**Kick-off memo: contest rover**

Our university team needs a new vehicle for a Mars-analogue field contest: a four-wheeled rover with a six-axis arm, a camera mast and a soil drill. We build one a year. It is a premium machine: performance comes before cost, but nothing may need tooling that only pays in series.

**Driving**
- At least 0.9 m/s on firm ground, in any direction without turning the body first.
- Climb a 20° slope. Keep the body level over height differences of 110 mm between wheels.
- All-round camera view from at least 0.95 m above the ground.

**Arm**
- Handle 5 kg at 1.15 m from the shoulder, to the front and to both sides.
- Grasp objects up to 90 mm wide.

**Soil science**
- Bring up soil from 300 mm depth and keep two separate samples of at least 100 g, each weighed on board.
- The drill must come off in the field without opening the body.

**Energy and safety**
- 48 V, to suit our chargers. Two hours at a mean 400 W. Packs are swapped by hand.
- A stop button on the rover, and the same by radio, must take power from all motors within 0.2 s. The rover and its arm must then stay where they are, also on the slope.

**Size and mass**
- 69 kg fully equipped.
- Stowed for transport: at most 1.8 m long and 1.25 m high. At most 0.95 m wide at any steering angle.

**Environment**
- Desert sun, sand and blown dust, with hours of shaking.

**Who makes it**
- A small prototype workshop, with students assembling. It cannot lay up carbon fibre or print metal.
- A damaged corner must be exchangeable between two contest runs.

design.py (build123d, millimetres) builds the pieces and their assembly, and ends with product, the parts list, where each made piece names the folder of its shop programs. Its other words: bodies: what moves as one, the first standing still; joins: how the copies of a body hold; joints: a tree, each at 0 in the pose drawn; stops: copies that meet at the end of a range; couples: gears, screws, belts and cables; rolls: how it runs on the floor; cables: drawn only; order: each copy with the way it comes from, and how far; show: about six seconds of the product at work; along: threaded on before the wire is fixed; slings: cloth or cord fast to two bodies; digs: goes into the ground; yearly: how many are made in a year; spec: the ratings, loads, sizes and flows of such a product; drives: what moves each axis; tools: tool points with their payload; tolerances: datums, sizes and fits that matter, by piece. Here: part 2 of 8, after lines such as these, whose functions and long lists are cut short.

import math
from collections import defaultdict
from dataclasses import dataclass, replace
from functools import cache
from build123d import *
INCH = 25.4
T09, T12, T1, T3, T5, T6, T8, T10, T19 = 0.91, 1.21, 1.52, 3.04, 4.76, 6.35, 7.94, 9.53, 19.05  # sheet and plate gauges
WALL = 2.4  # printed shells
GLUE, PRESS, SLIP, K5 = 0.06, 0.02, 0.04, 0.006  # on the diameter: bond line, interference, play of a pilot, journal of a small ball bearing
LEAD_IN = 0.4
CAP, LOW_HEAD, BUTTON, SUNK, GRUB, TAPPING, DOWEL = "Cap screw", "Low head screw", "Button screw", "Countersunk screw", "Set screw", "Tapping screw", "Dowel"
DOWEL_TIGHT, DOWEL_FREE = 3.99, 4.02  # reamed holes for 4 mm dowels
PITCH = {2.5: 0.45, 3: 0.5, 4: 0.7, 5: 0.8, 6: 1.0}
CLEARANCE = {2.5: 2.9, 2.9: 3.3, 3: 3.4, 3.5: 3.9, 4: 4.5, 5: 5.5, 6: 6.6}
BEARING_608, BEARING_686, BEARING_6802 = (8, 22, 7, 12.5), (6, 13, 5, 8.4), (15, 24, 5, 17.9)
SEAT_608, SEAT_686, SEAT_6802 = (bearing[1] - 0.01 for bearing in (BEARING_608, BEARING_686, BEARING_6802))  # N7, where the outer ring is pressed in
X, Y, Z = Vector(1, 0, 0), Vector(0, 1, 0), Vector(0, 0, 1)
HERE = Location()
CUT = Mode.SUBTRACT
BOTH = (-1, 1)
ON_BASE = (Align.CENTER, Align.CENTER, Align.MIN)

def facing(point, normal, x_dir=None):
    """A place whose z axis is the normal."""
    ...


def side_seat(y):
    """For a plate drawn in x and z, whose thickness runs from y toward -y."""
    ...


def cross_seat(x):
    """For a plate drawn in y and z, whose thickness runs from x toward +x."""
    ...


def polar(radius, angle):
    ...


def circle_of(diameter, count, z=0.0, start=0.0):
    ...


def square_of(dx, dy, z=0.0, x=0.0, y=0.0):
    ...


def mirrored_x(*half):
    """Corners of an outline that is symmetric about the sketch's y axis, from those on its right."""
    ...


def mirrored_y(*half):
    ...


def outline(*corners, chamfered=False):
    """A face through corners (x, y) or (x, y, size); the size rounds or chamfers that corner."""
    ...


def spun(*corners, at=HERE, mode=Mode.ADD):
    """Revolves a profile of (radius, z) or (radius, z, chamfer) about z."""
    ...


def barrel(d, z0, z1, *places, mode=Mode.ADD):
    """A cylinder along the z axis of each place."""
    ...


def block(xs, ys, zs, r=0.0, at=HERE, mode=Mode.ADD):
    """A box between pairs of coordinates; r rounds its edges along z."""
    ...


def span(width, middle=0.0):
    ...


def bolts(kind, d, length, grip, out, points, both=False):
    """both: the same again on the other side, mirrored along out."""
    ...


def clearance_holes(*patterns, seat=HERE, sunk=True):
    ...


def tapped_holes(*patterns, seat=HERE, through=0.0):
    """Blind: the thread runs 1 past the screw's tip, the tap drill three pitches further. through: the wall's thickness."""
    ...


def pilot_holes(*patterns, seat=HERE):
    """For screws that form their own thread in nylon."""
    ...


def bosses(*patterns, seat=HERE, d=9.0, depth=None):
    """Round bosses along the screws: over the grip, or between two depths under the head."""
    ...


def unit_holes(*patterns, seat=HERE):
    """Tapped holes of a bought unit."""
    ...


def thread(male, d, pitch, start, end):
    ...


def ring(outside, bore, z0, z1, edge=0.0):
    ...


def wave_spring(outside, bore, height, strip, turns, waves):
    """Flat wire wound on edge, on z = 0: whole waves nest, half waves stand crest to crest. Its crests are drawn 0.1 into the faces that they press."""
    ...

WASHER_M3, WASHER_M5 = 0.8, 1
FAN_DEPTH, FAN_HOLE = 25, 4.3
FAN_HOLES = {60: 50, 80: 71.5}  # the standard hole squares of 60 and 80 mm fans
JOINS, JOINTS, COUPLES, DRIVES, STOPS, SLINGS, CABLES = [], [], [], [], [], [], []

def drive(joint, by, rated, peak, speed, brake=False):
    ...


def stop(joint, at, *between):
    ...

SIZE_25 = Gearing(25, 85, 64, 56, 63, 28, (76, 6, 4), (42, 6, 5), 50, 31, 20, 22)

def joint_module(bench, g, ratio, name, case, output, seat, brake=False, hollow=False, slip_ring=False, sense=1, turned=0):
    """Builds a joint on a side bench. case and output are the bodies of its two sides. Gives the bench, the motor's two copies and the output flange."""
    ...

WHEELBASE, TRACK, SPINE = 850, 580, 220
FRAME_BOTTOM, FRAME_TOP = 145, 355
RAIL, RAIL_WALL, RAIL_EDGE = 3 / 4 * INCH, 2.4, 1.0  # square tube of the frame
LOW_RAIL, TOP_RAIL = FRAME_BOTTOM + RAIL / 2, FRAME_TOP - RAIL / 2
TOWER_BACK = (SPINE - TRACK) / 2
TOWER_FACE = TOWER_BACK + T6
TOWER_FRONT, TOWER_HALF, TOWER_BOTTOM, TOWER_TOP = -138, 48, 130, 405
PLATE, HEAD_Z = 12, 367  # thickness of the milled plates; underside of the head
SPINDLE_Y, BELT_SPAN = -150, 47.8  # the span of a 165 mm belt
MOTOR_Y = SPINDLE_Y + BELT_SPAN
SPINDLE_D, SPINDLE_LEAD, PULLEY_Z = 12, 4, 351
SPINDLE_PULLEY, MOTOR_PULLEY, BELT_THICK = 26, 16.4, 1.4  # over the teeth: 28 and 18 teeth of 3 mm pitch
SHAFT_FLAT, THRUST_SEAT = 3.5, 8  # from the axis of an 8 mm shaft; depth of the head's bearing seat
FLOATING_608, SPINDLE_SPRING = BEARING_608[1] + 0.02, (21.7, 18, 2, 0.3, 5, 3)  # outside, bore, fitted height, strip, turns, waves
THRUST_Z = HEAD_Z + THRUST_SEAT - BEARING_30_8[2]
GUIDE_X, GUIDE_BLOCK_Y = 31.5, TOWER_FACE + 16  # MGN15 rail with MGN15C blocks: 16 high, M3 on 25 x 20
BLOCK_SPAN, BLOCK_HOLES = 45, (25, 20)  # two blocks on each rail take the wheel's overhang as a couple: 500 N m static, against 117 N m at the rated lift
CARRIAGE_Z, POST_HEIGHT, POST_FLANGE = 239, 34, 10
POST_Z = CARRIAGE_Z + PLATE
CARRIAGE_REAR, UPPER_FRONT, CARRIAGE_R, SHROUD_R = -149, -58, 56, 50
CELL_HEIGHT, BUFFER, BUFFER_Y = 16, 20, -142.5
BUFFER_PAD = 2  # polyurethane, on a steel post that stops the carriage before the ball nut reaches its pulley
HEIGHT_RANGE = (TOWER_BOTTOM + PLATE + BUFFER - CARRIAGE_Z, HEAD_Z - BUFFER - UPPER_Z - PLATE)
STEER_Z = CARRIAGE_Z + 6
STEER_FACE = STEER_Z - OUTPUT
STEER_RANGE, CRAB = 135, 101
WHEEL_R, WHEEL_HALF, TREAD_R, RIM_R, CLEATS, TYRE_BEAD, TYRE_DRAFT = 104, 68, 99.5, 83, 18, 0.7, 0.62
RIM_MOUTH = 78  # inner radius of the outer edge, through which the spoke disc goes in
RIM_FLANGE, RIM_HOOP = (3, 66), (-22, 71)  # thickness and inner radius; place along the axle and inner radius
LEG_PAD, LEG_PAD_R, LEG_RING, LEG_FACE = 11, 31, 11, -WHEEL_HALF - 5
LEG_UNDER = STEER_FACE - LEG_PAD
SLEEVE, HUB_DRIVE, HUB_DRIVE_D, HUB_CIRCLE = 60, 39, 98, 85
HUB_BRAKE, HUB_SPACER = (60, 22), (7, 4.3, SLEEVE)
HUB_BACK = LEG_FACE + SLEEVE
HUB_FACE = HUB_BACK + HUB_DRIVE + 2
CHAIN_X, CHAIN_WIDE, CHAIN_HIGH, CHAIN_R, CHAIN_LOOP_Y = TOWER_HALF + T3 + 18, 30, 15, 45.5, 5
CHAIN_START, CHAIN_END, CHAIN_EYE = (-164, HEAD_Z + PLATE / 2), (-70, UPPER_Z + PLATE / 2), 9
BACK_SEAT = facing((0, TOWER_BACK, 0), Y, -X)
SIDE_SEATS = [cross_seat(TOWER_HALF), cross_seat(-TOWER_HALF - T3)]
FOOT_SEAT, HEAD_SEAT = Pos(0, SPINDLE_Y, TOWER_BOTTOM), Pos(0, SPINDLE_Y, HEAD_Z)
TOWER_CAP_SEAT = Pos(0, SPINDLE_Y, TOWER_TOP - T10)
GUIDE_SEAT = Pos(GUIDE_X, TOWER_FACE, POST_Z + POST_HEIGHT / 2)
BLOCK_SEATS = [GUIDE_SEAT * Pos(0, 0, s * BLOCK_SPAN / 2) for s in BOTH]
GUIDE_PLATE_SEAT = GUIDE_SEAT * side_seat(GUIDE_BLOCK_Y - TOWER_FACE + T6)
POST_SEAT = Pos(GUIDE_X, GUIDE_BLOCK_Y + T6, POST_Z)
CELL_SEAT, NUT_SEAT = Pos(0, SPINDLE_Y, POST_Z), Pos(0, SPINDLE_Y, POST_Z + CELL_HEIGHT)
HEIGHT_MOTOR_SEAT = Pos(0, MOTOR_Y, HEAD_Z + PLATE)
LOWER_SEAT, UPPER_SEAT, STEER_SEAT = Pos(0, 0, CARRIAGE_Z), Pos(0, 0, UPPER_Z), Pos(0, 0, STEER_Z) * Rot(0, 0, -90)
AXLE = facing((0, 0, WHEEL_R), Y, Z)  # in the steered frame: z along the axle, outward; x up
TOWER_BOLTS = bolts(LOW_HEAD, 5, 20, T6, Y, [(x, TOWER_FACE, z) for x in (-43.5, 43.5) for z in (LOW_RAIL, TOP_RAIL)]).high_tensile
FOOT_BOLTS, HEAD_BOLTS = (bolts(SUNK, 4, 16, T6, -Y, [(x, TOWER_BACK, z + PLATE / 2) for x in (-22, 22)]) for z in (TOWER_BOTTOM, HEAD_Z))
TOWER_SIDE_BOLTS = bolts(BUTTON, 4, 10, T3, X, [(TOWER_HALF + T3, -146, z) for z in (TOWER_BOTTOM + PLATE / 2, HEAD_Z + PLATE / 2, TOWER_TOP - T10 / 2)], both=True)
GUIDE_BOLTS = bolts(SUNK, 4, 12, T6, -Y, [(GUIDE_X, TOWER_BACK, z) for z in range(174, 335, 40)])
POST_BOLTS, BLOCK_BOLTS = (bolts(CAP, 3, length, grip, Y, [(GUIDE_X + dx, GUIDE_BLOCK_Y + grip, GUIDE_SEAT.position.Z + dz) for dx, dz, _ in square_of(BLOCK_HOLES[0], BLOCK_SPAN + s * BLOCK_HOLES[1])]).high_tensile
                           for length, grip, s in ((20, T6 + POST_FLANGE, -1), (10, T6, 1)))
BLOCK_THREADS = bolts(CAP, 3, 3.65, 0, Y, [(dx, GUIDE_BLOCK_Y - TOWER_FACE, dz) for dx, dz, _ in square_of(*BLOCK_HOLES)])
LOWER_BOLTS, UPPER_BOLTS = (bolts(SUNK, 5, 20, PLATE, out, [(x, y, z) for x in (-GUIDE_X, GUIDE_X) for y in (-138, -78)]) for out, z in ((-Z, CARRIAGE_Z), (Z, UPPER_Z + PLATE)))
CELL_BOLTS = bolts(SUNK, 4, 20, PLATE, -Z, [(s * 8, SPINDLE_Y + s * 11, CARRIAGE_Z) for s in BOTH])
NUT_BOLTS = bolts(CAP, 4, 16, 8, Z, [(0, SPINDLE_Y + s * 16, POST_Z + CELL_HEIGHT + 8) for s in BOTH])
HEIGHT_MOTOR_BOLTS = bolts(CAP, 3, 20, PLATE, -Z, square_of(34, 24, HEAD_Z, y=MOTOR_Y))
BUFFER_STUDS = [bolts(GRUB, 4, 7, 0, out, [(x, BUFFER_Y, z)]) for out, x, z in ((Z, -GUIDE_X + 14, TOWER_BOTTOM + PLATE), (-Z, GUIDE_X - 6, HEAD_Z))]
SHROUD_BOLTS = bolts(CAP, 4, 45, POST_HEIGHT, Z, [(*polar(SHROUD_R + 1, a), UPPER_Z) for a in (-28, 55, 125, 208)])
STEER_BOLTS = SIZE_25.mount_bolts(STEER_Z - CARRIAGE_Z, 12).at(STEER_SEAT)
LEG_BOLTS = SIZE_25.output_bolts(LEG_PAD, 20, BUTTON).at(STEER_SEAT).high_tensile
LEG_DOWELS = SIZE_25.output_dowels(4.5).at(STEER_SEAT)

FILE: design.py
CHAIN_BOLTS = {s: [bolts(CAP, 4, 45, 36 + gap, X * s, [(s * (CHAIN_X + 18), *end)]) for gap, end in ((T3, CHAIN_START), (0, CHAIN_END))] for s in BOTH}
# The carriage's plates are tapped on both edges, for left and right corners; screws shut the holes on the side away from the carrier
EDGE_BOLTS = {s: [bolts(BUTTON, 4, 8, 0, X * s, [(s * x, CHAIN_END[0], z)]) for x, z in ((TOWER_HALF + T3, CHAIN_END[1]), (TOWER_HALF - 1, CARRIAGE_Z + PLATE / 2))] for s in BOTH}
# on the axle
SLEEVE_BOLTS = bolts(CAP, 4, 80, SLEEVE + LEG_RING, -Z, circle_of(HUB_CIRCLE, 4, LEG_FACE - LEG_RING, 45)).high_tensile
HUB_BOLTS = bolts(CAP, 4, 12, T5, Z, circle_of(28, 6, HUB_FACE + T5)).high_tensile
RIM_BOLTS = bolts(TAPPING, 3.5, 13, T5, Z, circle_of(146, 6, HUB_FACE + T5, 30))


def pulley_screw(over_teeth):
    """It bears on the shaft's flat, and ends below the grooves that the belt runs in."""
    length = 8 if over_teeth > 20 else 3
    return bolts(GRUB, 4, length, SHAFT_FLAT + length - over_teeth / 2, X, [(SHAFT_FLAT + length, 0, 6)])


def shaft_flat(z):
    block((SHAFT_FLAT, 5), span(8), (z + 2, z + 10), mode=CUT)


@cache
def make_tower_back():
    with BuildPart() as part:
        with BuildSketch():
            add(outline(*mirrored_x((TOWER_HALF, TOWER_BOTTOM), (TOWER_HALF, TOWER_TOP))))
            with Locations((0, 205), (0, 301)):
                RectangleRounded(40, 84, 8, mode=CUT)
            with Locations((0, 388)):
                RectangleRounded(24, 12, 3, mode=CUT)
        extrude(amount=T6)
        clearance_holes(TOWER_BOLTS, FOOT_BOLTS, HEAD_BOLTS, GUIDE_BOLTS, GUIDE_BOLTS.at(Pos(-2 * GUIDE_X, 0, 0)), seat=BACK_SEAT)
    return part.part


@cache
def make_tower_side():
    with BuildPart() as part:
        with BuildSketch():
            add(outline((TOWER_BACK, TOWER_BOTTOM), (TOWER_FRONT, TOWER_BOTTOM, 2), (TOWER_FRONT, TOWER_TOP, 2), (TOWER_BACK, TOWER_TOP)))
            with Locations([(-153, z) for z in (170, 225, 280, 335)]):
                RectangleRounded(16, 36, 3, mode=CUT)
        extrude(amount=T3)
        clearance_holes(TOWER_SIDE_BOLTS, CHAIN_BOLTS[1][0], seat=SIDE_SEATS[0])
    return part.part


def tower_plate(front, *more):
    """Outline of a plate between the tower's sides, about the spindle."""
    return outline(*mirrored_x((TOWER_HALF, TOWER_FACE - SPINDLE_Y), (TOWER_HALF, front - SPINDLE_Y, 2), *more))


def bearing_seat(outside, mouth, inward, width, through):
    """A spindle bearing's seat, with a lead-in, on a shoulder that touches the outer ring only."""
    spun((0, 0), (outside / 2 + 0.3, 0), (outside / 2, 0.3), (outside / 2, width), (outside / 2 - 2, width), (outside / 2 - 2, through), (0, through), at=facing(mouth, inward), mode=CUT)


@cache
def make_tower_foot():
    with BuildPart() as part:
        extrude(tower_plate(TOWER_FRONT + 3), PLATE)
        bearing_seat(FLOATING_608, (0, 0, PLATE), -Z, BEARING_608[2] + SPINDLE_SPRING[2], PLATE)
        tapped_holes(FOOT_BOLTS, TOWER_SIDE_BOLTS, seat=FOOT_SEAT)
        tapped_holes(BUFFER_STUDS[0], seat=FOOT_SEAT, through=PLATE)
    return part.part


@cache
def make_spindle_spring():
    return wave_spring(*SPINDLE_SPRING)


@cache
def make_tower_head():
    with BuildPart() as part:
        extrude(tower_plate(TOWER_FRONT + 3, (30, TOWER_FRONT + 3 - SPINDLE_Y, 6), (30, BELT_SPAN + 30, 30)), PLATE)
        bearing_seat(SEAT_608, (0, 0, 0), Z, THRUST_SEAT, PLATE)
        barrel(16.6, 0, PLATE, (0, BELT_SPAN), mode=CUT)  # wide, so that the motor shifts on its screws to tension the belt
        clearance_holes(HEIGHT_MOTOR_BOLTS, seat=HEAD_SEAT)
        tapped_holes(HEAD_BOLTS, TOWER_SIDE_BOLTS, CHAIN_BOLTS[1][0], CHAIN_BOLTS[-1][0], seat=HEAD_SEAT)
        tapped_holes(BUFFER_STUDS[1], seat=HEAD_SEAT, through=PLATE)
    return part.part


@cache
def make_tower_cap():
    with BuildPart() as part:
        extrude(tower_plate(TOWER_FRONT), T10)
        tapped_holes(TOWER_SIDE_BOLTS, seat=TOWER_CAP_SEAT)
    return part.part


def profile_rail(width, height, start, end):
    """Along z, standing on y = 0."""
    r = width / 2
    with BuildPart() as part:
        extrude(Pos(0, 0, start) * outline(*mirrored_x((r, 0), (r, height - 4), (r - 1, height - 3), (r, height - 2), (r, height))), end - start)
        if width == 15:
            unit_holes(GUIDE_BOLTS, seat=GUIDE_SEAT)
    return part.part


def rail_block(rail, height, wide, high, length):
    r = rail / 2 + 0.04
    with BuildPart() as part:
        block(span(wide), (high / 4, high), span(length))
        extrude(Pos(0, 0, -length / 2) * outline(*mirrored_x((r, 0), (r, height - 4), (r - 1, height - 3), (r, height - 2), (r, height + 0.04))), length, mode=CUT)
    return part.part


@cache
def make_height_rail():
    return profile_rail(15, 10, 144 - GUIDE_SEAT.position.Z, 364 - GUIDE_SEAT.position.Z)


@cache
def make_height_block():
    with BuildPart() as part:
        add(rail_block(15, 10, 32, 16, 42.1))
        unit_holes(BLOCK_THREADS)
    return part.part


@cache
def make_guide_plate():
    with BuildPart() as part:
        block(span(32), span(BLOCK_SPAN + BLOCK_HOLES[1] + 10), (0, T6), r=2)
        clearance_holes(POST_BOLTS, BLOCK_BOLTS, seat=GUIDE_PLATE_SEAT)
    return part.part


@cache
def make_carriage_post():
    with BuildPart() as part:
        extrude(outline(*mirrored_x((16, 0), (16, POST_FLANGE), (5, POST_FLANGE, 4.8), (5, 80, 2))), POST_HEIGHT)
        clearance_holes(POST_BOLTS, seat=POST_SEAT)
        tapped_holes(LOWER_BOLTS, UPPER_BOLTS, seat=POST_SEAT)
    return part.part


@cache
def make_carriage_plate():
    with BuildPart() as part:
        with BuildSketch() as plan:
            add(outline(*mirrored_x((14, SPINDLE_Y - 21, 3), (14, CARRIAGE_REAR, 5), (TOWER_HALF - 1, CARRIAGE_REAR, 3), (TOWER_HALF - 1, 0))))
            Circle(CARRIAGE_R)
            fillet([v for v in plan.vertices() if abs(v.X) > 40 and -50 < v.Y < -1], 20)
            with Locations((0, -89)):
                RectangleRounded(42, 72, 8, mode=CUT)
            with Locations((0, SPINDLE_Y)):
                Circle(SPINDLE_D / 2 + 1, mode=CUT)
        extrude(amount=PLATE)
        barrel(SIZE_25.outside + 0.6, STEER_Z - CARRIAGE_Z, PLATE, mode=CUT)
        barrel(SIZE_25.nose + SLIP, 0, PLATE, mode=CUT)
        clearance_holes(LOWER_BOLTS, CELL_BOLTS, STEER_BOLTS, seat=LOWER_SEAT)
        tapped_holes(SHROUD_BOLTS, seat=LOWER_SEAT, through=PLATE)
        tapped_holes(EDGE_BOLTS[1][1], EDGE_BOLTS[-1][1], seat=LOWER_SEAT)
    return part.part


@cache
def make_carriage_bridge():
    with BuildPart() as part:
        with BuildSketch():
            add(outline(*mirrored_x((14, -135, 7), (14, CARRIAGE_REAR, 2), (TOWER_HALF - 1, CARRIAGE_REAR, 3), (TOWER_HALF - 1, -125, 12), (TOWER_HALF + T3, -105, 12), (TOWER_HALF + T3, UPPER_FRONT, 4))))
            with Locations((0, -96)):
                RectangleRounded(42, 56, 8, mode=CUT)
        extrude(amount=PLATE)
        clearance_holes(UPPER_BOLTS, seat=UPPER_SEAT)
        tapped_holes(CHAIN_BOLTS[1][1], CHAIN_BOLTS[-1][1], seat=UPPER_SEAT)
    return part.part


@cache
def make_steering_shroud():
    with BuildPart() as part:
        barrel(2 * SHROUD_R, 0, POST_HEIGHT)
        block(span(90), (-136, 0), (0, POST_HEIGHT))
        barrel(2 * (SHROUD_R - WALL), 0, POST_HEIGHT - 1.6, mode=CUT)
        block(span(90 - 2 * WALL), (-136, 0), (0, POST_HEIGHT - 1.6), mode=CUT)
        block(span(90 - 2 * WALL), (-136, UPPER_FRONT), (0, POST_HEIGHT), mode=CUT)
        barrel(SIZE_25.outside - 0.5, 0, POST_HEIGHT, mode=CUT)
        bosses(SHROUD_BOLTS, seat=Pos(0, 0, POST_Z))
        clearance_holes(SHROUD_BOLTS, seat=Pos(0, 0, POST_Z))
    return part.part


@cache
def make_load_cell():
    with BuildPart() as part:
        block(span(28), span(40), (0, CELL_HEIGHT), r=6)
        barrel(SPINDLE_D + 2, 0, CELL_HEIGHT, mode=CUT)
        unit_holes(CELL_BOLTS, NUT_BOLTS, seat=CELL_SEAT)
    return part.part


@cache
def make_ball_screw():
    bore, width = BEARING_608[0] + K5, BEARING_608[2]
    low, r = TOWER_BOTTOM + PLATE, SPINDLE_D / 2
    track = [corner for z in range(low + 6, PULLEY_Z - 4, SPINDLE_LEAD) for corner in ((r, z - 1.2), (r - 1, z), (r, z + 1.2))]  # the balls' helix as rings
    with BuildPart() as part:
        spun((0, low - width), (bore / 2, low - width, LEAD_IN), (bore / 2, low), (r, low, 0.5), *track, (r, PULLEY_Z, 0.5), (bore / 2, PULLEY_Z), (bore / 2, HEAD_Z + THRUST_SEAT, LEAD_IN), (0, HEAD_Z + THRUST_SEAT))
        shaft_flat(PULLEY_Z)
    return part.part


@cache
def make_ball_nut():
    with BuildPart() as part:
        block(span(28), span(40), (0, 8), r=10)
        barrel(22, 8, 32)
        barrel(SPINDLE_D + 0.08, 0, 32, mode=CUT)
        clearance_holes(NUT_BOLTS, seat=NUT_SEAT)
    return part.part


def pulley(over_teeth, hub, low_flange=True):
    r, bore = over_teeth / 2, 4 + K5
    foot = [(r + 2, 0), (r + 2, 1), (r, 1)] if low_flange else [(r, 0, 0.5)]
    with BuildPart() as part:
        spun((bore, 0, 0.3), *foot, (r, 11), (r + 2, 11), (r + 2, 12), (6, 12), (6, hub), (bore, hub, 0.3))
        unit_holes(pulley_screw(over_teeth))
    return part.part


@cache
def make_spindle_pulley():
    return pulley(SPINDLE_PULLEY, THRUST_Z - PULLEY_Z)


@cache
def make_motor_pulley():
    return pulley(MOTOR_PULLEY, 14, low_flange=False)


@cache
def make_height_belt():
    lean = math.degrees(math.asin((SPINDLE_PULLEY - MOTOR_PULLEY) / 2 / BELT_SPAN))
    with BuildPart() as part:
        with BuildSketch(Plane.XY.offset(1.5)):
            for more, mode in ((BELT_THICK, Mode.ADD), (0, CUT)):
                large, small = SPINDLE_PULLEY / 2 + more, MOTOR_PULLEY / 2 + more
                Circle(large, mode=mode)
                with Locations((0, BELT_SPAN)):
                    Circle(small, mode=mode)
                add(outline(*mirrored_x(polar(large, lean), (polar(small, lean)[0], BELT_SPAN + polar(small, lean)[1]))), mode=mode)
        extrude(amount=9)
    return part.part


@cache
def make_height_motor():
    with BuildPart() as part:
        spun((4.04, -3), (8, -3, LEAD_IN), (8, 0), (25, 0), (25, 4), (29, 4, 0.6), (29, 29, 1), (10, 29), (10, 30), (0, 30), (0, 26), (17.5, 26), (17.5, 10), (4.04, 10))
        unit_holes(HEIGHT_MOTOR_BOLTS, seat=HEIGHT_MOTOR_SEAT)
    return part.part


@cache
def make_height_motor_rotor():
    tip = PULLEY_Z - HEAD_Z - PLATE
    with BuildPart() as part:
        spun((0, tip), (4, tip, LEAD_IN), (4, 10.1), (17, 10.1), (17, 25.9), (0, 25.9))
        shaft_flat(tip)
    return part.part


@cache
def make_end_buffer():
    with BuildPart() as part:
        spun((0, -7), (2, -7, LEAD_IN), (2, 0), (5, 0), (5, BUFFER - BUFFER_PAD), (4.75, BUFFER - BUFFER_PAD), (4.75, BUFFER, LEAD_IN), (0, BUFFER))
    return part.part


def chain_line():
    """The carrier's middle line in y and z."""
    end = Vector(CHAIN_END) + Y * (CHAIN_HIGH - CHAIN_EYE) / 2  # this eye is flush with the underside
    low = Vector(CHAIN_LOOP_Y, end.Y)
    start, centre = Vector(CHAIN_START), low + Y * CHAIN_R
    rise = math.degrees(math.atan2((centre - start).Y, (centre - start).X) + math.asin(CHAIN_R / (centre - start).length))
    top = centre + Vector(polar(CHAIN_R, 90 + rise))
    return Wire([Edge.make_line(start, top), Edge.make_three_point_arc(top, centre + X * CHAIN_R, low), Edge.make_line(low, end)])


@cache
def make_cable_carrier():
    line, links = chain_line(), 23
    band = Face(line.offset_2d(CHAIN_HIGH / 2))
    joints = [Pos(line.position_at(k / links)) * Rot(0, 0, -line.tangent_at(k / links).get_signed_angle(X, Z)) for k in range(1, links)]
    with BuildPart() as part:
        for z in (-CHAIN_WIDE / 2, CHAIN_WIDE / 2 - 3):
            extrude(Pos(0, 0, z) * band, 3, dir=Z)
        with Locations(*joints), Locations((0, CHAIN_HIGH / 2 - 1.3), (0, 1.3 - CHAIN_HIGH / 2)):
            Box(6, 1.6, CHAIN_WIDE - 2)
        for s in BOTH:
            barrel(6, *span(2, s * CHAIN_WIDE / 2), *joints, mode=CUT)
        barrel(CHAIN_EYE, -18, 18, CHAIN_START, CHAIN_END)
        barrel(CLEARANCE[4], -18, 18, CHAIN_START, CHAIN_END, mode=CUT)
    return part.part


def strut(d, *points):
    path = Edge.make_spline([Vector(p) for p in points])
    return Solid.sweep(Face(Wire.make_circle(d / 2, Plane(origin=path @ 0, z_dir=path % 0))), Wire([path]))


# Each section along the axle: y, radius round the axle, half width and top of the trunk, radius of the trunk's corners
LEG_OUTSIDE = [(LEG_FACE, 58, 32, STEER_FACE, 6), (-86, 55, 31.5, 233, 8), (-97, 44, 29, 224, 12), (-104, 31, 24, 209, 14), (-107, 23, 19, 191, 14)]
LEG_INSIDE = [(LEG_FACE, 51.5, 25, LEG_UNDER, 3), (-85, 48.5, 24, 222, 4), (-93.5, 40, 22.5, 216, 9), (-99.5, 29, 19.5, 205, 11), (-102, 21, 16, 189, 11)]
LEG_LUGS = (54, 29)  # radius, and half width toward the trunk, within which the hub's screws have a floor
LEG_WAIST, LEG_RING_BORE = 196, 68  # where the dish's flanks meet the trunk; the opening for the brake
LEG_WINDOWS = [[(15, 130, 5), (29, 113, 5), (66, 113), (50, 138), (24, 164, 3)], [(26, 96, 3), (16, 82, 3), (27, 44), (66, 60), (66, 96)]]  # x and z of those on one side
LEG_MIDDLE_WINDOWS = [mirrored_x((0, 128, 4), (13, 178, 6)), mirrored_x((0, 82, 2), (10, 58, 3))]
LEG_NECK = [(LEG_FACE, 205), (LEG_FACE + 1, 212, 6), (-45, 213), (-22, 219), (-6, LEG_UNDER), (LEG_PAD_R, LEG_UNDER)]  # the lower edge of the channel's sides


def leg_section(y, radius, half, top, corner):
    """A circle round the axle, with tangents up to the trunk."""
    waist = Vector(half, min(LEG_WAIST, top - corner - 4) - WHEEL_R)
    touch = Vector(polar(radius, math.degrees(math.atan2(waist.Y, waist.X) - math.acos(radius / waist.length))))
    right = [touch, waist, Vector(half, top - WHEEL_R - corner), Vector(half - corner, top - WHEEL_R)]
    left = [Vector(-p.X, p.Y) for p in right]
    edges = [Edge.make_three_point_arc(left[0], (0, -radius), right[0]), Edge.make_line(right[0], right[1]), Edge.make_line(right[1], right[2]), Edge.make_tangent_arc(right[2], Y, right[3]),
             Edge.make_line(right[3], left[3]), Edge.make_tangent_arc(left[3], -X, left[2]), Edge.make_line(left[2], left[1]), Edge.make_line(left[1], left[0])]
    return Pos(0, 0, WHEEL_R) * side_seat(y) * Face(Wire(edges))


def leg_room():
    return Solid.make_loft([leg_section(*row).outer_wire() for row in LEG_INSIDE])


def leg_windows():
    """Seen along the axle: those at the sides, and those between the middle spokes."""
    return [outline(*((s * x, *rest) for x, *rest in corners)) for corners in LEG_WINDOWS for s in BOTH], [outline(*corners) for corners in LEG_MIDDLE_WINDOWS]


def leg_lugs():
    """The floors of the side windows, which take the hub's screws."""
    with BuildSketch(mode=Mode.PRIVATE) as lugs:
        add(leg_windows()[0])
        add(side_seat(0).inverse() * leg_section(0, *LEG_LUGS, *LEG_INSIDE[0][3:]), mode=Mode.INTERSECT)
        with Locations((0, WHEEL_R)):
            Circle(LEG_RING_BORE / 2, mode=CUT)
        add(outline(*mirrored_x((0, 120), (19, 141.5), (42.4, 141.5, 3.5), (26, LEG_WAIST))), mode=CUT)
    return lugs.faces()


@cache
def leg_casting():
    """Solution treated and aged to T6 before it is machined."""
    sides, middles = leg_windows()
    with BuildPart() as part:
        with BuildPart():
            extrude(leg_section(*LEG_OUTSIDE[0]), LEG_PAD_R - LEG_FACE, dir=Y)
            extrude(leg_section(*LEG_INSIDE[0]), LEG_PAD_R - LEG_FACE, dir=Y, mode=CUT)
            extrude(cross_seat(-40) * outline(*LEG_NECK, (LEG_PAD_R, STEER_FACE), (LEG_FACE, STEER_FACE)), 80, mode=Mode.INTERSECT)
            extrude(outline(*mirrored_x((LEG_OUTSIDE[0][2], LEG_FACE), (LEG_OUTSIDE[0][2], LEG_PAD_R, LEG_PAD_R))), STEER_FACE, dir=Z, mode=Mode.INTERSECT)
        add(Solid.make_loft([leg_section(*row).outer_wire() for row in LEG_OUTSIDE]))
        add(leg_room(), mode=CUT)
        for window in sides + middles:
            extrude(side_seat(LEG_FACE - LEG_RING) * window, 40, dir=-Y, mode=CUT)
        for lug in leg_lugs():
            extrude(side_seat(LEG_FACE) * lug, LEG_RING, dir=-Y)
    return part.part


@cache
def make_wheel_leg():
    with BuildPart() as part:
        add(leg_casting())
        barrel(12, LEG_UNDER - 1, STEER_FACE, mode=CUT)  # the wheel's cable
        clearance_holes(LEG_BOLTS, SLEEVE_BOLTS.at(AXLE))
        barrel(4, -4, 1, *(facing((s * LEG_OUTSIDE[0][2], -3, LEG_UNDER + 4), X * s) for s in BOTH), mode=CUT)  # the eye in each side of the pad
        barrel(DOWEL_FREE, -LEG_DOWELS.grip, LEG_PAD - LEG_DOWELS.grip, *LEG_DOWELS.places, mode=CUT)
    return part.part


LEG_DUCT = [(0, 0, 234, -Z), (0, -12, LEG_UNDER - 3, -Y), (0, -68, LEG_UNDER - 3, -Y), (0, -91, 210), (0, -98, 186, -Z), (0, -96, 150), (0, -86, 122)]  # the cable's way in the channel


@cache
def make_hub_spacer():
    outside, bore, length = HUB_SPACER
    return ring(outside, bore, -length, 0, 0.3)


@cache
def make_hub_sleeve():
    end = HUB_BACK
    with BuildPart() as part:
        spun((46, LEG_FACE), (53, LEG_FACE), (53, end + 4, 0.6), (HUB_DRIVE_D / 2 + 0.2, end + 4, 0.6), (HUB_DRIVE_D / 2 + 0.2, end), (46, end), (46, end - 4), (50, end - 8), (50, LEG_FACE + 8), (46, LEG_FACE + 4))
        with PolarLocations(HUB_CIRCLE / 2 + 1.5, 4, 45), Locations((0, 0, LEG_FACE)):
            Box(15, 12, SLEEVE, align=ON_BASE)
        barrel(HUB_SPACER[0] + 0.3, -SLEEVE_BOLTS.grip, 0, *SLEEVE_BOLTS.places, mode=CUT)
    return part.part


@cache
def make_hub_drive():
    back, front = HUB_BACK, HUB_FACE - 2
    with BuildPart() as part:
        spun((0, back - HUB_BRAKE[1]), (HUB_BRAKE[0] / 2, back - HUB_BRAKE[1], 1), (HUB_BRAKE[0] / 2, back), (HUB_DRIVE_D / 2, back, 1), (HUB_DRIVE_D / 2, front - 6, 3), (30, front - 6), (30, front, 1), (20.04, front), (20.04, front - 8), (23, front - 8), (23, front - 14.1), (0, front - 14.1))
        unit_holes(SLEEVE_BOLTS)
    return part.part


@cache
def make_hub_drive_output():
    with BuildPart() as part:
        spun((0, HUB_FACE - 16), (22.9, HUB_FACE - 16), (22.9, HUB_FACE - 10.1), (20, HUB_FACE - 10.1), (20, HUB_FACE, LEAD_IN), (7, HUB_FACE), (7, HUB_FACE + 4, LEAD_IN), (0, HUB_FACE + 4))
        unit_holes(HUB_BOLTS)
    return part.part


@cache
def make_spoke_disc():
    with BuildPart() as part:
        with BuildSketch():
            Circle(RIM_MOUTH - 0.4)
            with PolarLocations(0, 6):
                add(outline(*mirrored_y((26, 0, 2), (45, 4.5, 20), (68, 15, 3))), mode=CUT)
            with PolarLocations(0, 6, 30):
                add(outline(*mirrored_y((27, 3, 2), (46, 11, 20), (67.5, 10, 3))), mode=CUT)
            Circle(7.15, mode=CUT)
        extrude(amount=T5)
        clearance_holes(HUB_BOLTS, RIM_BOLTS, seat=Pos(0, 0, HUB_FACE))
    return part.part


def rim_dogs(play, mode):
    with PolarLocations(RIM_R + 0.5, 6, 10), Locations((0, 0, WHEEL_HALF - 12 - play)):
        Box(3.6 + 4 * play, 8 + 2 * play, 10 + play, align=ON_BASE, mode=mode)


@cache
def make_rim():
    """The tyre is stretched over the low bead, and lies between that and the lip; the dogs drive it. A flange and a hoop keep the overhanging side round."""
    inside, r = RIM_R - 2.4, RIM_R + 0.05
    hoop = [(inside, RIM_HOOP[0] + 3), (inside - 2, RIM_HOOP[0] + 1), (RIM_HOOP[1], RIM_HOOP[0] + 1), (RIM_HOOP[1], RIM_HOOP[0] - 1), (inside - 2, RIM_HOOP[0] - 1), (inside, RIM_HOOP[0] - 3)]
    flange = [(inside, RIM_FLANGE[0] + 4 - WHEEL_HALF), (inside - 4, RIM_FLANGE[0] - WHEEL_HALF), (RIM_FLANGE[1], RIM_FLANGE[0] - WHEEL_HALF, 0.5), (RIM_FLANGE[1], -WHEEL_HALF, 0.5)]
    with BuildPart() as part:
        spun((r - 0.4, -WHEEL_HALF), (r + TYRE_BEAD, 1.4 - WHEEL_HALF), (r + TYRE_BEAD, 2 - WHEEL_HALF), (r, 2 - WHEEL_HALF), (r, WHEEL_HALF - 2), (RIM_R + 3, WHEEL_HALF - 2), (RIM_R + 3, WHEEL_HALF, 0.5),
             (RIM_MOUTH, WHEEL_HALF, 0.5), (RIM_MOUTH, WHEEL_HALF - 8), (inside, WHEEL_HALF - 10),
             (inside, HUB_FACE), (69, HUB_FACE), (69, HUB_FACE - 4), (inside - 3, HUB_FACE - 4), (inside, HUB_FACE - 7), *hoop, *flange)
        with PolarLocations(75, 6, 30), Locations((0, 0, HUB_FACE - 12)):
            Box(14, 11, 12, align=ON_BASE)
        rim_dogs(0, Mode.ADD)
        with PolarLocations(RIM_R - 1.5, CLEATS), Locations((0, 0, 48)):
            Box(5, 7, 18, mode=CUT)
        pilot_holes(RIM_BOLTS)
    return part.part


@cache
def make_tyre():
    wave = [(0, 0), (0, 10), (1.5, 18), (7, 33), (2, 48), (-7, 62), (-8.5, WHEEL_HALF)]  # round the tyre, and from its edge
    crest = [Vector(0, y, z - WHEEL_HALF) for y, z in wave] + [Vector(0, y, WHEEL_HALF - z) for y, z in wave[-2::-1]]

    def cleat_section(x, half):
        flanks = [Edge.make_spline([p + Vector(x, s * half, 0) for p in crest]) for s in BOTH]
        return Wire([flanks[0], Edge.make_line(flanks[0] @ 1, flanks[1] @ 1), flanks[1], Edge.make_line(flanks[1] @ 0, flanks[0] @ 0)])

    def cell(z, inset):
        """Between two webs; they thicken toward the middle."""
        low, high, pitch, web = RIM_R + 1.4 + inset, TREAD_R - 2.1 - inset, 360 / CLEATS, (1.6 / 2 + inset) / 92 * 180 / math.pi
        back, front = ([Vector(*polar(r, turn + lean + s * web * more), z) for r, lean, more in ((low, 0.3, 1), (92, 3.1, 1.2), (high, 7.4, 1.7))] for turn, s in ((0, 1), (pitch, -1)))
        return Wire([Edge.make_line(back[0], back[1]), Edge.make_line(back[1], back[2]), Edge.make_three_point_arc(back[2], (*polar(high, 7.4 + pitch / 2), z), front[2]),
                     Edge.make_line(front[2], front[1]), Edge.make_line(front[1], front[0]), Edge.make_three_point_arc(front[0], (*polar(low, 0.3 + pitch / 2), z), back[0])])

    with BuildPart() as part:
        spun((RIM_R, -WHEEL_HALF), (TREAD_R, -WHEEL_HALF), (TREAD_R, WHEEL_HALF), (RIM_R, WHEEL_HALF), (RIM_R - TYRE_DRAFT, 0))
        with PolarLocations(0, CLEATS):
            add(Solid.make_loft([cleat_section(TREAD_R - 1, 3.2), cleat_section(WHEEL_R, 1.9)]))
        barrel(2 * WHEEL_R, -WHEEL_HALF, WHEEL_HALF, mode=Mode.INTERSECT)
        with PolarLocations(0, CLEATS):
            add(Solid.make_loft([cell(-WHEEL_HALF, 0), cell(0, TYRE_DRAFT), cell(WHEEL_HALF, 0)], ruled=True), mode=CUT)
        for z in (-WHEEL_HALF, WHEEL_HALF - 2):
            barrel(2 * RIM_R + 6.4, z, z + 2, mode=CUT)
        rim_dogs(0.2, CUT)
    return part.part

def corner(rover, name, end, side):
    """One corner: end 1 is the front, side 1 the left."""
    b = rover.side_bench(name, Pos(end * WHEELBASE / 2, side * TRACK / 2, 0) * Rot(0, 0, 90 - 90 * side))
    carriage, fork, wheel, spindle, motor = (f"{name} {what}" for what in ("carriage", "fork", "wheel", "spindle", "height rotor"))
    height, steer, inboard, steered = f"{name} height", f"{name} steer", -end * side, CRAB - 90 - 90 * side

    b.put("Tower back", "frame", BACK_SEAT, Y)
    for shift in (HERE, Pos(-2 * GUIDE_X, 0, 0)):
        b.put_unit([("Height rail", "frame", shift * GUIDE_SEAT), *(("Height block", carriage, shift * seat) for seat in BLOCK_SEATS)], Y)
        b.screw("frame", GUIDE_BOLTS.at(shift))
        b.put("Guide plate", carriage, shift * GUIDE_PLATE_SEAT, Y)
        b.screw(carriage, BLOCK_BOLTS.at(shift))
        b.put("Carriage post", carriage, shift * POST_SEAT, Y)
        b.screw(carriage, POST_BOLTS.at(shift))
    lower = b.side_bench("lower carriage")
    plate = lower.put("Carriage plate", carriage, LOWER_SEAT)
    lower.put("Load cell", carriage, CELL_SEAT)
    lower.screw(carriage, CELL_BOLTS)
    module, steering, flange = joint_module(lower, SIZE_25, 50, steer, carriage, fork, STEER_SEAT, hollow=True, turned=steered)
    lower.take(module)
    lower.screw(carriage, STEER_BOLTS)
    b.take(lower, Y, 250)
    b.screw(carriage, LOWER_BOLTS)
    b.put("Steering shroud", carriage, Pos(0, 0, POST_Z))
    b.screw(carriage, SHROUD_BOLTS)
    screw, nut = b.put_unit([("Ball screw", spindle, Pos(0, SPINDLE_Y, 0)), ("Ball nut", carriage, NUT_SEAT)], Z, 300)
    b.screw(carriage, NUT_BOLTS)
    bridge = b.put("Carriage bridge", carriage, UPPER_SEAT)
    b.steps[-1] = {"put": [bridge], "path": [b.way(Y * 5), b.way(Z * 150)]}  # under the heads of the upper blocks' screws
    b.screw(carriage, UPPER_BOLTS)

    foot = b.side_bench("foot")
    foot.put("Tower foot", "frame", FOOT_SEAT)
    foot.put("Spindle spring", "frame", FOOT_SEAT * Pos(0, 0, PLATE - BEARING_608[2] - SPINDLE_SPRING[2]), travel=20)
    low_ring, _ = foot.bearing(608, spindle, "frame", FOOT_SEAT * Pos(0, 0, PLATE - BEARING_608[2]))
    low_buffer = foot.put("End buffer", "frame", BUFFER_STUDS[0].places[0])
    b.take(foot, -Z)
    b.screw("frame", FOOT_BOLTS)
    on_spindle, on_motor = Pos(0, SPINDLE_Y, PULLEY_Z), Pos(0, MOTOR_Y, PULLEY_Z)
    large = b.put("Spindle pulley", spindle, on_spindle)
    b.screw(spindle, pulley_screw(SPINDLE_PULLEY).at(on_spindle))
    head = b.side_bench("head")
    crown = head.put("Tower head", "frame", HEAD_SEAT)
    on_thrust = Pos(0, SPINDLE_Y, THRUST_Z)
    top_ring, top_race = head.put_unit([("Thrust bearing inner", spindle, on_thrust), ("Thrust bearing outer", "frame", on_thrust)], -Z, 60)
    lifter = head.put_unit([("Height motor", "frame", HEIGHT_MOTOR_SEAT), ("Height motor rotor", motor, HEIGHT_MOTOR_SEAT)])
    head.screw("frame", HEIGHT_MOTOR_BOLTS)
    small = head.put("Motor pulley", motor, on_motor, -Z)
    head.screw(motor, pulley_screw(MOTOR_PULLEY).at(on_motor))
    top_buffer = head.put("End buffer", "frame", BUFFER_STUDS[1].places[0], -Z)
    b.take(head)
    b.screw("frame", HEAD_BOLTS)
    JOINS.extend([*pair, "press"] for pair in ((low_ring, screw), (top_ring, screw), (top_race, crown)))
    belt = b.lay("Height belt", "frame", on_spindle)  # looped round the spindle before the head goes on, and rolled onto the motor's pulley now
    b.put("Tower cap", "frame", TOWER_CAP_SEAT)
    for seat, way in zip(SIDE_SEATS, (X, -X)):
        b.put("Tower side", "frame", seat, way)
    b.screw("frame", TOWER_SIDE_BOLTS)
    chain = b.lay("Cable carrier", "frame", cross_seat(inboard * CHAIN_X))
    b.screw("frame", CHAIN_BOLTS[inboard][0])
    b.screw(carriage, CHAIN_BOLTS[inboard][1], *EDGE_BOLTS[-inboard])
    SLINGS.append([chain, "frame", carriage])

    turn = Rot(0, 0, steered)
    b.pin_pair(fork, LEG_DOWELS.at(turn), flange)
    b.put("Wheel leg", fork, turn, -Z)
    b.screw(fork, LEG_BOLTS.at(turn))
    outward = Plane(turn * AXLE).z_dir
    sleeve = b.side_bench("sleeve", turn * AXLE)
    sleeve.put("Hub sleeve", fork)
    sleeve.put_all("Hub spacer", fork, [place * Pos(0, 0, -LEG_RING) for place in SLEEVE_BOLTS.places], -Z, 60)
    b.take(sleeve, outward)
    hub = b.put_unit([("Hub drive", fork, turn * AXLE), ("Hub drive output", wheel, turn * AXLE)], outward)
    b.screw(fork, SLEEVE_BOLTS.at(turn * AXLE))
    rolling = b.side_bench("wheel", turn * AXLE)
    tyre = rolling.put("Tyre", wheel)
    rolling.put("Rim", wheel, snap=tyre)
    rolling.put("Spoke disc", wheel, Pos(0, 0, HUB_FACE))
    rolling.screw(wheel, RIM_BOLTS)
    b.take(rolling, outward, 200)
    b.screw(wheel, HUB_BOLTS.at(turn * AXLE))

    b.joint(height, "slide", "frame", carriage, GUIDE_SEAT.position, Z, HEIGHT_RANGE)
    b.joint(spindle, "hinge", "frame", spindle, (0, SPINDLE_Y, HEAD_Z), Z)
    b.joint(motor, "hinge", "frame", motor, (0, MOTOR_Y, HEAD_Z + PLATE), Z)
    b.joint(steer, "hinge", carriage, fork, (0, 0, STEER_Z), Z, (-STEER_RANGE - steered, STEER_RANGE - steered))
    b.joint(wheel, "hinge", fork, wheel, (turn * AXLE * Pos(0, 0, HUB_FACE - 8)).position, outward)
    stop(height, HEIGHT_RANGE[0], plate, low_buffer)
    stop(height, HEIGHT_RANGE[1], bridge, top_buffer)
    COUPLES.append({"follows": spindle, "drive": height, "ratio": -360 / SPINDLE_LEAD, "between": [screw, nut], "unit": True})
    COUPLES.append({"follows": motor, "drive": spindle, "between": [small, large], "belt": belt})
    drive(height, lifter, 780, 780, 20, brake=True)  # capped by its driver: the motor's own peak of 1600 N would bring the wheel leg close to yield
    drive(steer, steering, 18, 60, 180)
    drive(wheel, hub, 9, 18, 560, brake=True)  # 13.5 N m at each wheel with the power off; a slope of 30 degrees asks 10
    WHEELS.append([wheel, tyre])
    rover.take(b, Y * side, 400)
    for place in TOWER_BOLTS.places:
        rover.screw("frame", replace(TOWER_BOLTS, places=(b.frame * place,)))
        if place.position.Z < CARRIAGE_Z:  # from below, between tower and tyre
            rover.steps[-1] = {"put": rover.steps[-1]["put"], "path": [b.way(Y * 60), b.way(X * math.copysign(50, place.position.X)), b.way(Z * -150)]}
    return b


WHEELS = []
CORNERS = [("front left", 1, 1), ("front right", 1, -1), ("rear left", -1, 1), ("rear right", -1, -1)]

# ---------------------------------------------------------------- body: welded tube frame, panels, packs and electronics

TAIL, CHIN, NOSE_TIP, BAY_HALF = -525, 495, 595, 285
SPINE_RAIL, SPINE_INSIDE = (SPINE - RAIL) / 2, SPINE / 2 - RAIL
POST = FRAME_TOP - FRAME_BOTTOM - 2 * RAIL  # the upper outriggers are as long as the posts
LOW_OUTRIGGER = 86
TOP_SIDE_RAIL, LOW_SIDE_RAIL = SPINE / 2 + POST + RAIL / 2, SPINE / 2 + LOW_OUTRIGGER + RAIL / 2
BAY_END, BAY_MIDDLE, TAIL_X, CHIN_X = BAY_HALF - RAIL / 2, -55, TAIL + RAIL / 2, CHIN - RAIL / 2
BAY_STATIONS, STRUT_STATIONS = (-BAY_END, BAY_MIDDLE, BAY_END), (-BAY_END, -70, 40, BAY_END)
TAIL_BAR_Z = 255
DECK_TOP, NOSE_TOP = FRAME_TOP + T1, FRAME_TOP + T6
LEAN = math.degrees(math.atan2(POST - LOW_OUTRIGGER, POST))  # of the side panels
SLOPE = math.hypot(POST - LOW_OUTRIGGER, POST)
STRUT_THICK = 1 / 4 * INCH
SIDE_FAN = (173, 66)  # along the body, and up the panel
FAN_FILTER = 1.5  # thickness of the filter between panel and guard
J1_X, SUPPORT_FLANGE, SUPPORT_BEARING_Z = 352, 4.5, 399
PACK_X, PACK_Y, PACK_LENGTH, PACK_WIDTH, PACK_DEPTH = (BAY_MIDDLE - BAY_END) / 2, 162, 176, 82, 126
# The sample boxes stand in an open well under the stowed drill, whose feed sets its chute over one or the other
SAMPLE_XS, SAMPLE_Y, SAMPLE_BOX, WELL_FLOOR = (-477, -429), 14, (42, 84, 96), 235
WELL_X, WELL_Y = (-504, -402), (-64, 78)
SCALE_BAR, SCALE_LENGTH, SCALE_GAP, PAN = 12.7, 80, 0.8, 4  # a bar's free end comes down on the well's floor at 1.5 times its rating
SAMPLE_Z = SCALE_GAP + SCALE_BAR + 1.5 + PAN
DECK_COVER, DECK_COVER_HALF, DECK_COVER_HIGH = (-5, 224), 160, 8
FACE_TOP, FACE_BOTTOM, FACE_BEND = (586, 333), (499, 167), 1.6
FACE_LEAN = math.degrees(math.atan2(FACE_TOP[0] - FACE_BOTTOM[0], FACE_TOP[1] - FACE_BOTTOM[1]))
FACE_LENGTH = math.dist(FACE_TOP, FACE_BOTTOM)
LIGHT_RING_D, LIGHT_RING_LEDS, LIGHT_RING_SCREWS, STANDOFF = 80, 24, 58, 6
BOARD_X, BOARD_WIDE, BOARD_RIM = (-45, 105), 72, 4.5
OUTLETS, OUTLET_AMPS = [(x, s * 25.35) for s in BOTH for x in (58, 84)], (15, 15, 10, 10)
BOARD_HOLES = [(x, s * (BOARD_WIDE / 2 - BOARD_RIM)) for x in (BOARD_X[0] + BOARD_RIM, 41, BOARD_X[1] - BOARD_RIM) for s in BOTH]
LIDAR_X, LIDAR_TOP, HEADLIGHT_LEAD = 631, 330, (510, 274)
MAST_FOOT, MAST_BOLT_AT = 52, [(-498, TOP_RAIL), (TAIL_X, 232)]
PIVOT_BRACKET_Y, BUTTON_HOLE = 66.7, 22.3  # 22.3: the standard hole of panel buttons, switches and sockets
TAIL_SOCKETS, MAIN_SWITCH_AT = [(-5, 205), (45, 205)], (-55, 200)  # the drill's, the tilt joint's
CODING_A, CODING_B = 150, 90  # from a connector's main key to its coding key, so that the 18 V plug doesn't enter the 48 V socket


def panel_seat(side):
    """On the struts' outer faces: x forward on the right side and backward on the left, y up the slope, z outward."""
    return Pos(0, side * (LOW_SIDE_RAIL + 5), FRAME_BOTTOM + RAIL) * Rot(-side * LEAN, 0, 0) * facing((0, 0, 0), Y * side, X * -side)


def along_x(x, y, z):
    return Pos(x, y, z)


def along_y(x, y, z):
    return Pos(x, y, z) * Rot(0, 0, 90)


def along_z(x, y, z):
    return Pos(x, y, z) * Rot(0, -90, 0)


CORNER_FRAMES = [Pos(end * WHEELBASE / 2, side * TRACK / 2, 0) * Rot(0, 0, 90 - 90 * side) for _, end, side in CORNERS]
TUBE_SEATS = {
    "Top spine rail": [along_x(TAIL, s * SPINE_RAIL, TOP_RAIL) for s in BOTH],
    "Low spine rail": [along_x(TAIL, s * SPINE_RAIL, LOW_RAIL) for s in BOTH],
    "Top side rail": [along_x(-BAY_HALF, s * TOP_SIDE_RAIL, TOP_RAIL) for s in BOTH],
    "Low side rail": [along_x(-BAY_HALF, s * LOW_SIDE_RAIL, LOW_RAIL) for s in BOTH],
    "Post": [along_z(x, s * SPINE_RAIL, FRAME_BOTTOM + RAIL) for x in (-BAY_END, BAY_END) for s in BOTH],
    "End post": [along_z(x, s * SPINE_RAIL, FRAME_BOTTOM + RAIL) for x in (TAIL_X, CHIN_X) for s in BOTH],
    "Cross tube": [along_y(x, -SPINE_INSIDE, z) for x, z in ((TAIL_X, LOW_RAIL), (CHIN_X, LOW_RAIL), (-BAY_END, TOP_RAIL), (BAY_END, TOP_RAIL), (WHEELBASE / 2, TOP_RAIL))],
    "Tail cross tube": [along_y(TAIL_X, -SPINE_INSIDE, z) for z in (TAIL_BAR_Z, TOP_RAIL)],
    "Nose cross tube": [along_y(NOSE_TIP - RAIL / 2, -SPINE_INSIDE, TOP_RAIL)],
    "Top outrigger": [Pos(x, s * SPINE / 2, TOP_RAIL) * Rot(0, 0, s * 90) for x in BAY_STATIONS for s in BOTH],
    "Low outrigger": [Pos(x, s * SPINE / 2, LOW_RAIL) * Rot(0, 0, s * 90) for x in (-BAY_END, BAY_END) for s in BOTH],
}
TUBE_LENGTHS = {"Top spine rail": NOSE_TIP - TAIL, "Low spine rail": CHIN - TAIL, "Low outrigger": LOW_OUTRIGGER, **dict.fromkeys(("Top side rail", "Low side rail"), 2 * BAY_HALF),
                **dict.fromkeys(("Post", "End post", "Top outrigger"), POST), **dict.fromkeys(("Cross tube", "Tail cross tube", "Nose cross tube"), 2 * SPINE_INSIDE)}
STRUT_SEATS = [panel_seat(s) * Pos(-s * x, 0, 0) for x in STRUT_STATIONS for s in BOTH]
STRIP_SEATS = [seat * Pos(0, 0, T1) for seat in STRUT_SEATS[:2] + STRUT_SEATS[-2:]]
FLOOR_SEAT, DECK_SEAT, NOSE_PLATE_SEAT = Pos(0, 0, FRAME_BOTTOM - T12), Pos(0, 0, FRAME_TOP), Pos(0, 0, FRAME_TOP)
BAY_WALL_X = BAY_HALF + T09
BAY_WALL_SEATS = [facing((end * (BAY_HALF + T09 / 2) - side * T09 / 2, 0, 0), X * side, Y * side) for _, end, side in CORNERS]
SPINE_WALL_SEATS = [facing((end * WHEELBASE / 2, side * (SPINE_INSIDE - T1 / 2) + end * T1 / 2, 0), -Y * end, X * end) for _, end, side in CORNERS]
TAIL_PANEL_SEAT = cross_seat(TAIL - T1)
FACE_SEAT = Pos(FACE_BOTTOM[0], 0, FACE_BOTTOM[1]) * Rot(0, FACE_LEAN, 0) * facing((0, 0, 0), -X, -Y)  # z into the nose, y up the face
LIGHT_RING_SEAT = FACE_SEAT * Pos(0, FACE_LENGTH / 2, STANDOFF + 1.6) * Rot(0, 180, 0)
J1_SEAT = facing((J1_X, 0, FRAME_TOP), -Z, X)
PACK_SEATS = [Pos(PACK_X, s * PACK_Y, DECK_TOP) for s in BOTH]
BOARD_SEATS = [Pos(x, s * 153, FRAME_BOTTOM - T12 + 8) * Rot(0, 0, 90 - 90 * s) * Pos(-sum(BOARD_X) / 2, 0, 0) for x in (-20, 140) for s in BOTH]
# name: place on the floor, and half the distance of its two screws
FLOOR_UNITS = {"Computer": (Pos(190, 0, FRAME_BOTTOM), 45), "Network switch": (Pos(65, 0, FRAME_BOTTOM) * Rot(0, 0, 90), 40), "Satellite receiver": (Pos(-5, 0, FRAME_BOTTOM) * Rot(0, 0, 90), 25),
               "Converter 12 V": (Pos(-105, 42, FRAME_BOTTOM), 40), "Converter 18 V": (Pos(-105, -42, FRAME_BOTTOM), 40), "Contactor": (Pos(-225, 40, FRAME_BOTTOM), 28), "Fuse block": (Pos(-225, -45, FRAME_BOTTOM), 32),
               "Pack combiner": (Pos(-330, -48, FRAME_BOTTOM), 28), "Brake chopper": (Pos(-335, 50, FRAME_BOTTOM), 40)}

ALL_TOWER_BOLTS = [TOWER_BOLTS.at(frame) for frame in CORNER_FRAMES]
FLOOR_BOLTS = bolts(BUTTON, 4, 10, T12, -Z, [(x, s * y, FRAME_BOTTOM - T12) for s in BOTH for x, y in ((-495, SPINE_RAIL), (-300, SPINE_RAIL), (0, SPINE_RAIL), (300, SPINE_RAIL), (485, SPINE_RAIL), (-250, LOW_SIDE_RAIL), (0, LOW_SIDE_RAIL), (250, LOW_SIDE_RAIL))])
DECK_BOLTS = bolts(CAP, 4, 10, T1, Z, [(x, s * y, DECK_TOP) for s in BOTH for x, y in ((-484, SPINE_RAIL), (-310, SPINE_RAIL), (262, SPINE_RAIL), *((x, 255) for x in BAY_STATIONS))])
DECK_COVER_BOLTS = bolts(CAP, 4, 20, DECK_COVER_HIGH + T1 + 1, Z, [(x, s * SPINE_RAIL, DECK_TOP + DECK_COVER_HIGH + 1) for s in BOTH for x in (6, 110, 213)])
NOSE_PLATE_BOLTS = bolts(CAP, 5, 16, T6, Z, [(x, s * SPINE_RAIL, NOSE_TOP) for s in BOTH for x in (298, 352, 425, 535, 583)])
PANEL_BOLTS = [bolts(BUTTON, 4, 8, grip, Z, [(0, up, grip) for up in (16, SLOPE - 16)]).at(seat) for seat, grip in zip(STRUT_SEATS, (2 * T1, 2 * T1, T1, T1, T1, T1, 2 * T1, 2 * T1))]
BAY_WALL_BOLTS = [bolts(BUTTON, 4, 10, T09, X * end, [(end * BAY_WALL_X, side * y, z) for y, z in ((135, TOP_RAIL), (235, TOP_RAIL), (150, LOW_RAIL))]) for _, end, side in CORNERS]
TAIL_PANEL_BOLTS = bolts(BUTTON, 4, 10, T1, -X, [(TAIL - T1, s * SPINE_RAIL, z) for s in BOTH for z in (185, 315)])
FACE_BOLTS = bolts(BUTTON, 4, 10, T1, -Y, [(x, SPINE_INSIDE - T1, z) for x, z in ((520, TOP_RAIL), (CHIN_X, 205))], both=True)
HEADLIGHT_BOLTS = bolts(BUTTON, 4, 8, T1, -Y, [(510, SPINE_INSIDE - T1, z) for z in (240, 305)], both=True)
LIGHT_RING_BOLTS = bolts(BUTTON, 3, 6, 1.6, -Z, circle_of(LIGHT_RING_SCREWS, 3, 0, 90)).at(LIGHT_RING_SEAT)
BOARD_BOLTS = bolts(BUTTON, 3, 6, 1.6, Z, [(x, y, 1.6) for x, y in BOARD_HOLES])
SIDE_FAN_BOLTS = bolts(BUTTON, 4, 35, FAN_DEPTH + T1 + FAN_FILTER + 1.6, Z, square_of(FAN_HOLES[80], FAN_HOLES[80], T1 + FAN_FILTER + 1.6))
PACK_BOLTS = bolts(CAP, 5, 16, T1 + 6.5, Z, [(s * (BAY_MIDDLE + BAY_END) / 2, 0, 6.5) for s in BOTH])  # turned by hand
ALL_PACK_BOLTS = [PACK_BOLTS.at(seat) for seat in PACK_SEATS]
PACK_LID_BOLTS = bolts(TAPPING, 2.9, 13, 3, Z, square_of(PACK_LENGTH - 11, PACK_WIDTH - 11, 6.5))
LIDAR_BRACKET_BOLTS = bolts(CAP, 4, 16, 8, X, [(NOSE_TIP + 8, s * 14, TOP_RAIL) for s in BOTH])
LIDAR_BOLTS = bolts(CAP, 3, 10, 5, Z, square_of(36, 48, LIDAR_TOP + 5, LIDAR_X))  # the lidar's own 48 x 36 pattern
J1_BOLTS = SIZE_25.mount_bolts(T6, 12).at(J1_SEAT)
SUPPORT_BOLTS = bolts(CAP, 4, 10, SUPPORT_FLANGE, Z, [(J1_X + x, y, z) for x, y, z in circle_of(92, 6, NOSE_TOP + SUPPORT_FLANGE, 30)]).high_tensile
TURRET_COVER_BOLTS = [bolts(CAP, 4, length, 4, Z, [(x, s * y, base + 4) for s in BOTH]) for length, x, y, base in ((8, 322, 38, NOSE_TOP + SUPPORT_FLANGE), (10, 490, 27, NOSE_TOP))]
MAST_BOLTS = bolts(CAP, 5, 80, WASHER_M5 + MAST_FOOT + RAIL, -Y, [(x, -SPINE / 2 - MAST_FOOT - WASHER_M5, z) for x, z in MAST_BOLT_AT])
DRILL_MOUNT_BOLTS = bolts(CAP, 5, 16, T6 + T1, -X, [(TAIL - T1 - T6, s * 48, z) for s in BOTH for z in (TAIL_BAR_Z, TOP_RAIL)]).high_tensile  # the drill comes off by these
MAIN_SWITCH_SEAT, TAIL_SOCKET_SEATS = facing((TAIL, *MAIN_SWITCH_AT), -X, Y), [facing((TAIL - T1, *at), -X, Y) for at in TAIL_SOCKETS]
MAIN_SWITCH_BOLTS = bolts(BUTTON, 4, 8, T1, Z, [(s * 18, 0, T1) for s in BOTH])
WELL_BOLTS = bolts(BUTTON, 4, 10, 2 + T1, Z, [(x, y, DECK_TOP + 2) for x in (-492, -414) for y in (WELL_Y[0] - 7, WELL_Y[1] + 7)])
SAMPLE_SEATS = [Pos(x, SAMPLE_Y, WELL_FLOOR) for x in SAMPLE_XS]
SCALE_BOLTS = bolts(BUTTON, 4, 16, 6 + SCALE_GAP, -Z, [(0, y, -6) for y in (-35, -20)])
PAN_BOLTS = bolts(SUNK, 4, 12, PAN + 1.5, Z, [(0, y, SAMPLE_Z) for y in (20, 35)])


def floor_bolts(unit):
    return bolts(BUTTON, 4, 8, T12, -Z, [(s * FLOOR_UNITS[unit][1], 0, -T12) for s in BOTH])


RIVET_NUTS = {4: (6.1, 8.5), 5: (7.1, 9.5)}  # hole, and length as set
TUBE_SLEEVES = {5: (8, 5.3)}  # outside and bore


def rivet_nut(d):
    """As set in the tube's wall, with its small head flush."""
    hole, length = RIVET_NUTS[d]
    r = hole / 2
    with BuildPart() as part:
        spun((d / 2 + 0.25, 0), (r + 0.45, 0), (r - 0.05, -0.5), (r - 0.05, -RAIL_WALL), (r + 0.8, -RAIL_WALL), (r + 0.8, -RAIL_WALL - 1, 0.4), (r - 0.05, -RAIL_WALL - 1), (r - 0.05, -length, 0.3),
             (d / 2, -length), (d / 2, -RAIL_WALL - 1), (d / 2 + 0.25, -RAIL_WALL - 1))
    return part.part


def rivet_nut_thread(d):
    return [thread(False, d, PITCH[d], (0, 0, -RAIL_WALL - 1), (0, 0, -RIVET_NUTS[d][1]))]


@cache
def make_rivet_nut_m4():
    return rivet_nut(4)


@cache
def make_rivet_nut_m5():
    return rivet_nut(5)


@cache
def make_tube_sleeve_m5():
    return ring(*TUBE_SLEEVES[5], *span(19))


SLEEVE_NUT_LENGTH = 20.5
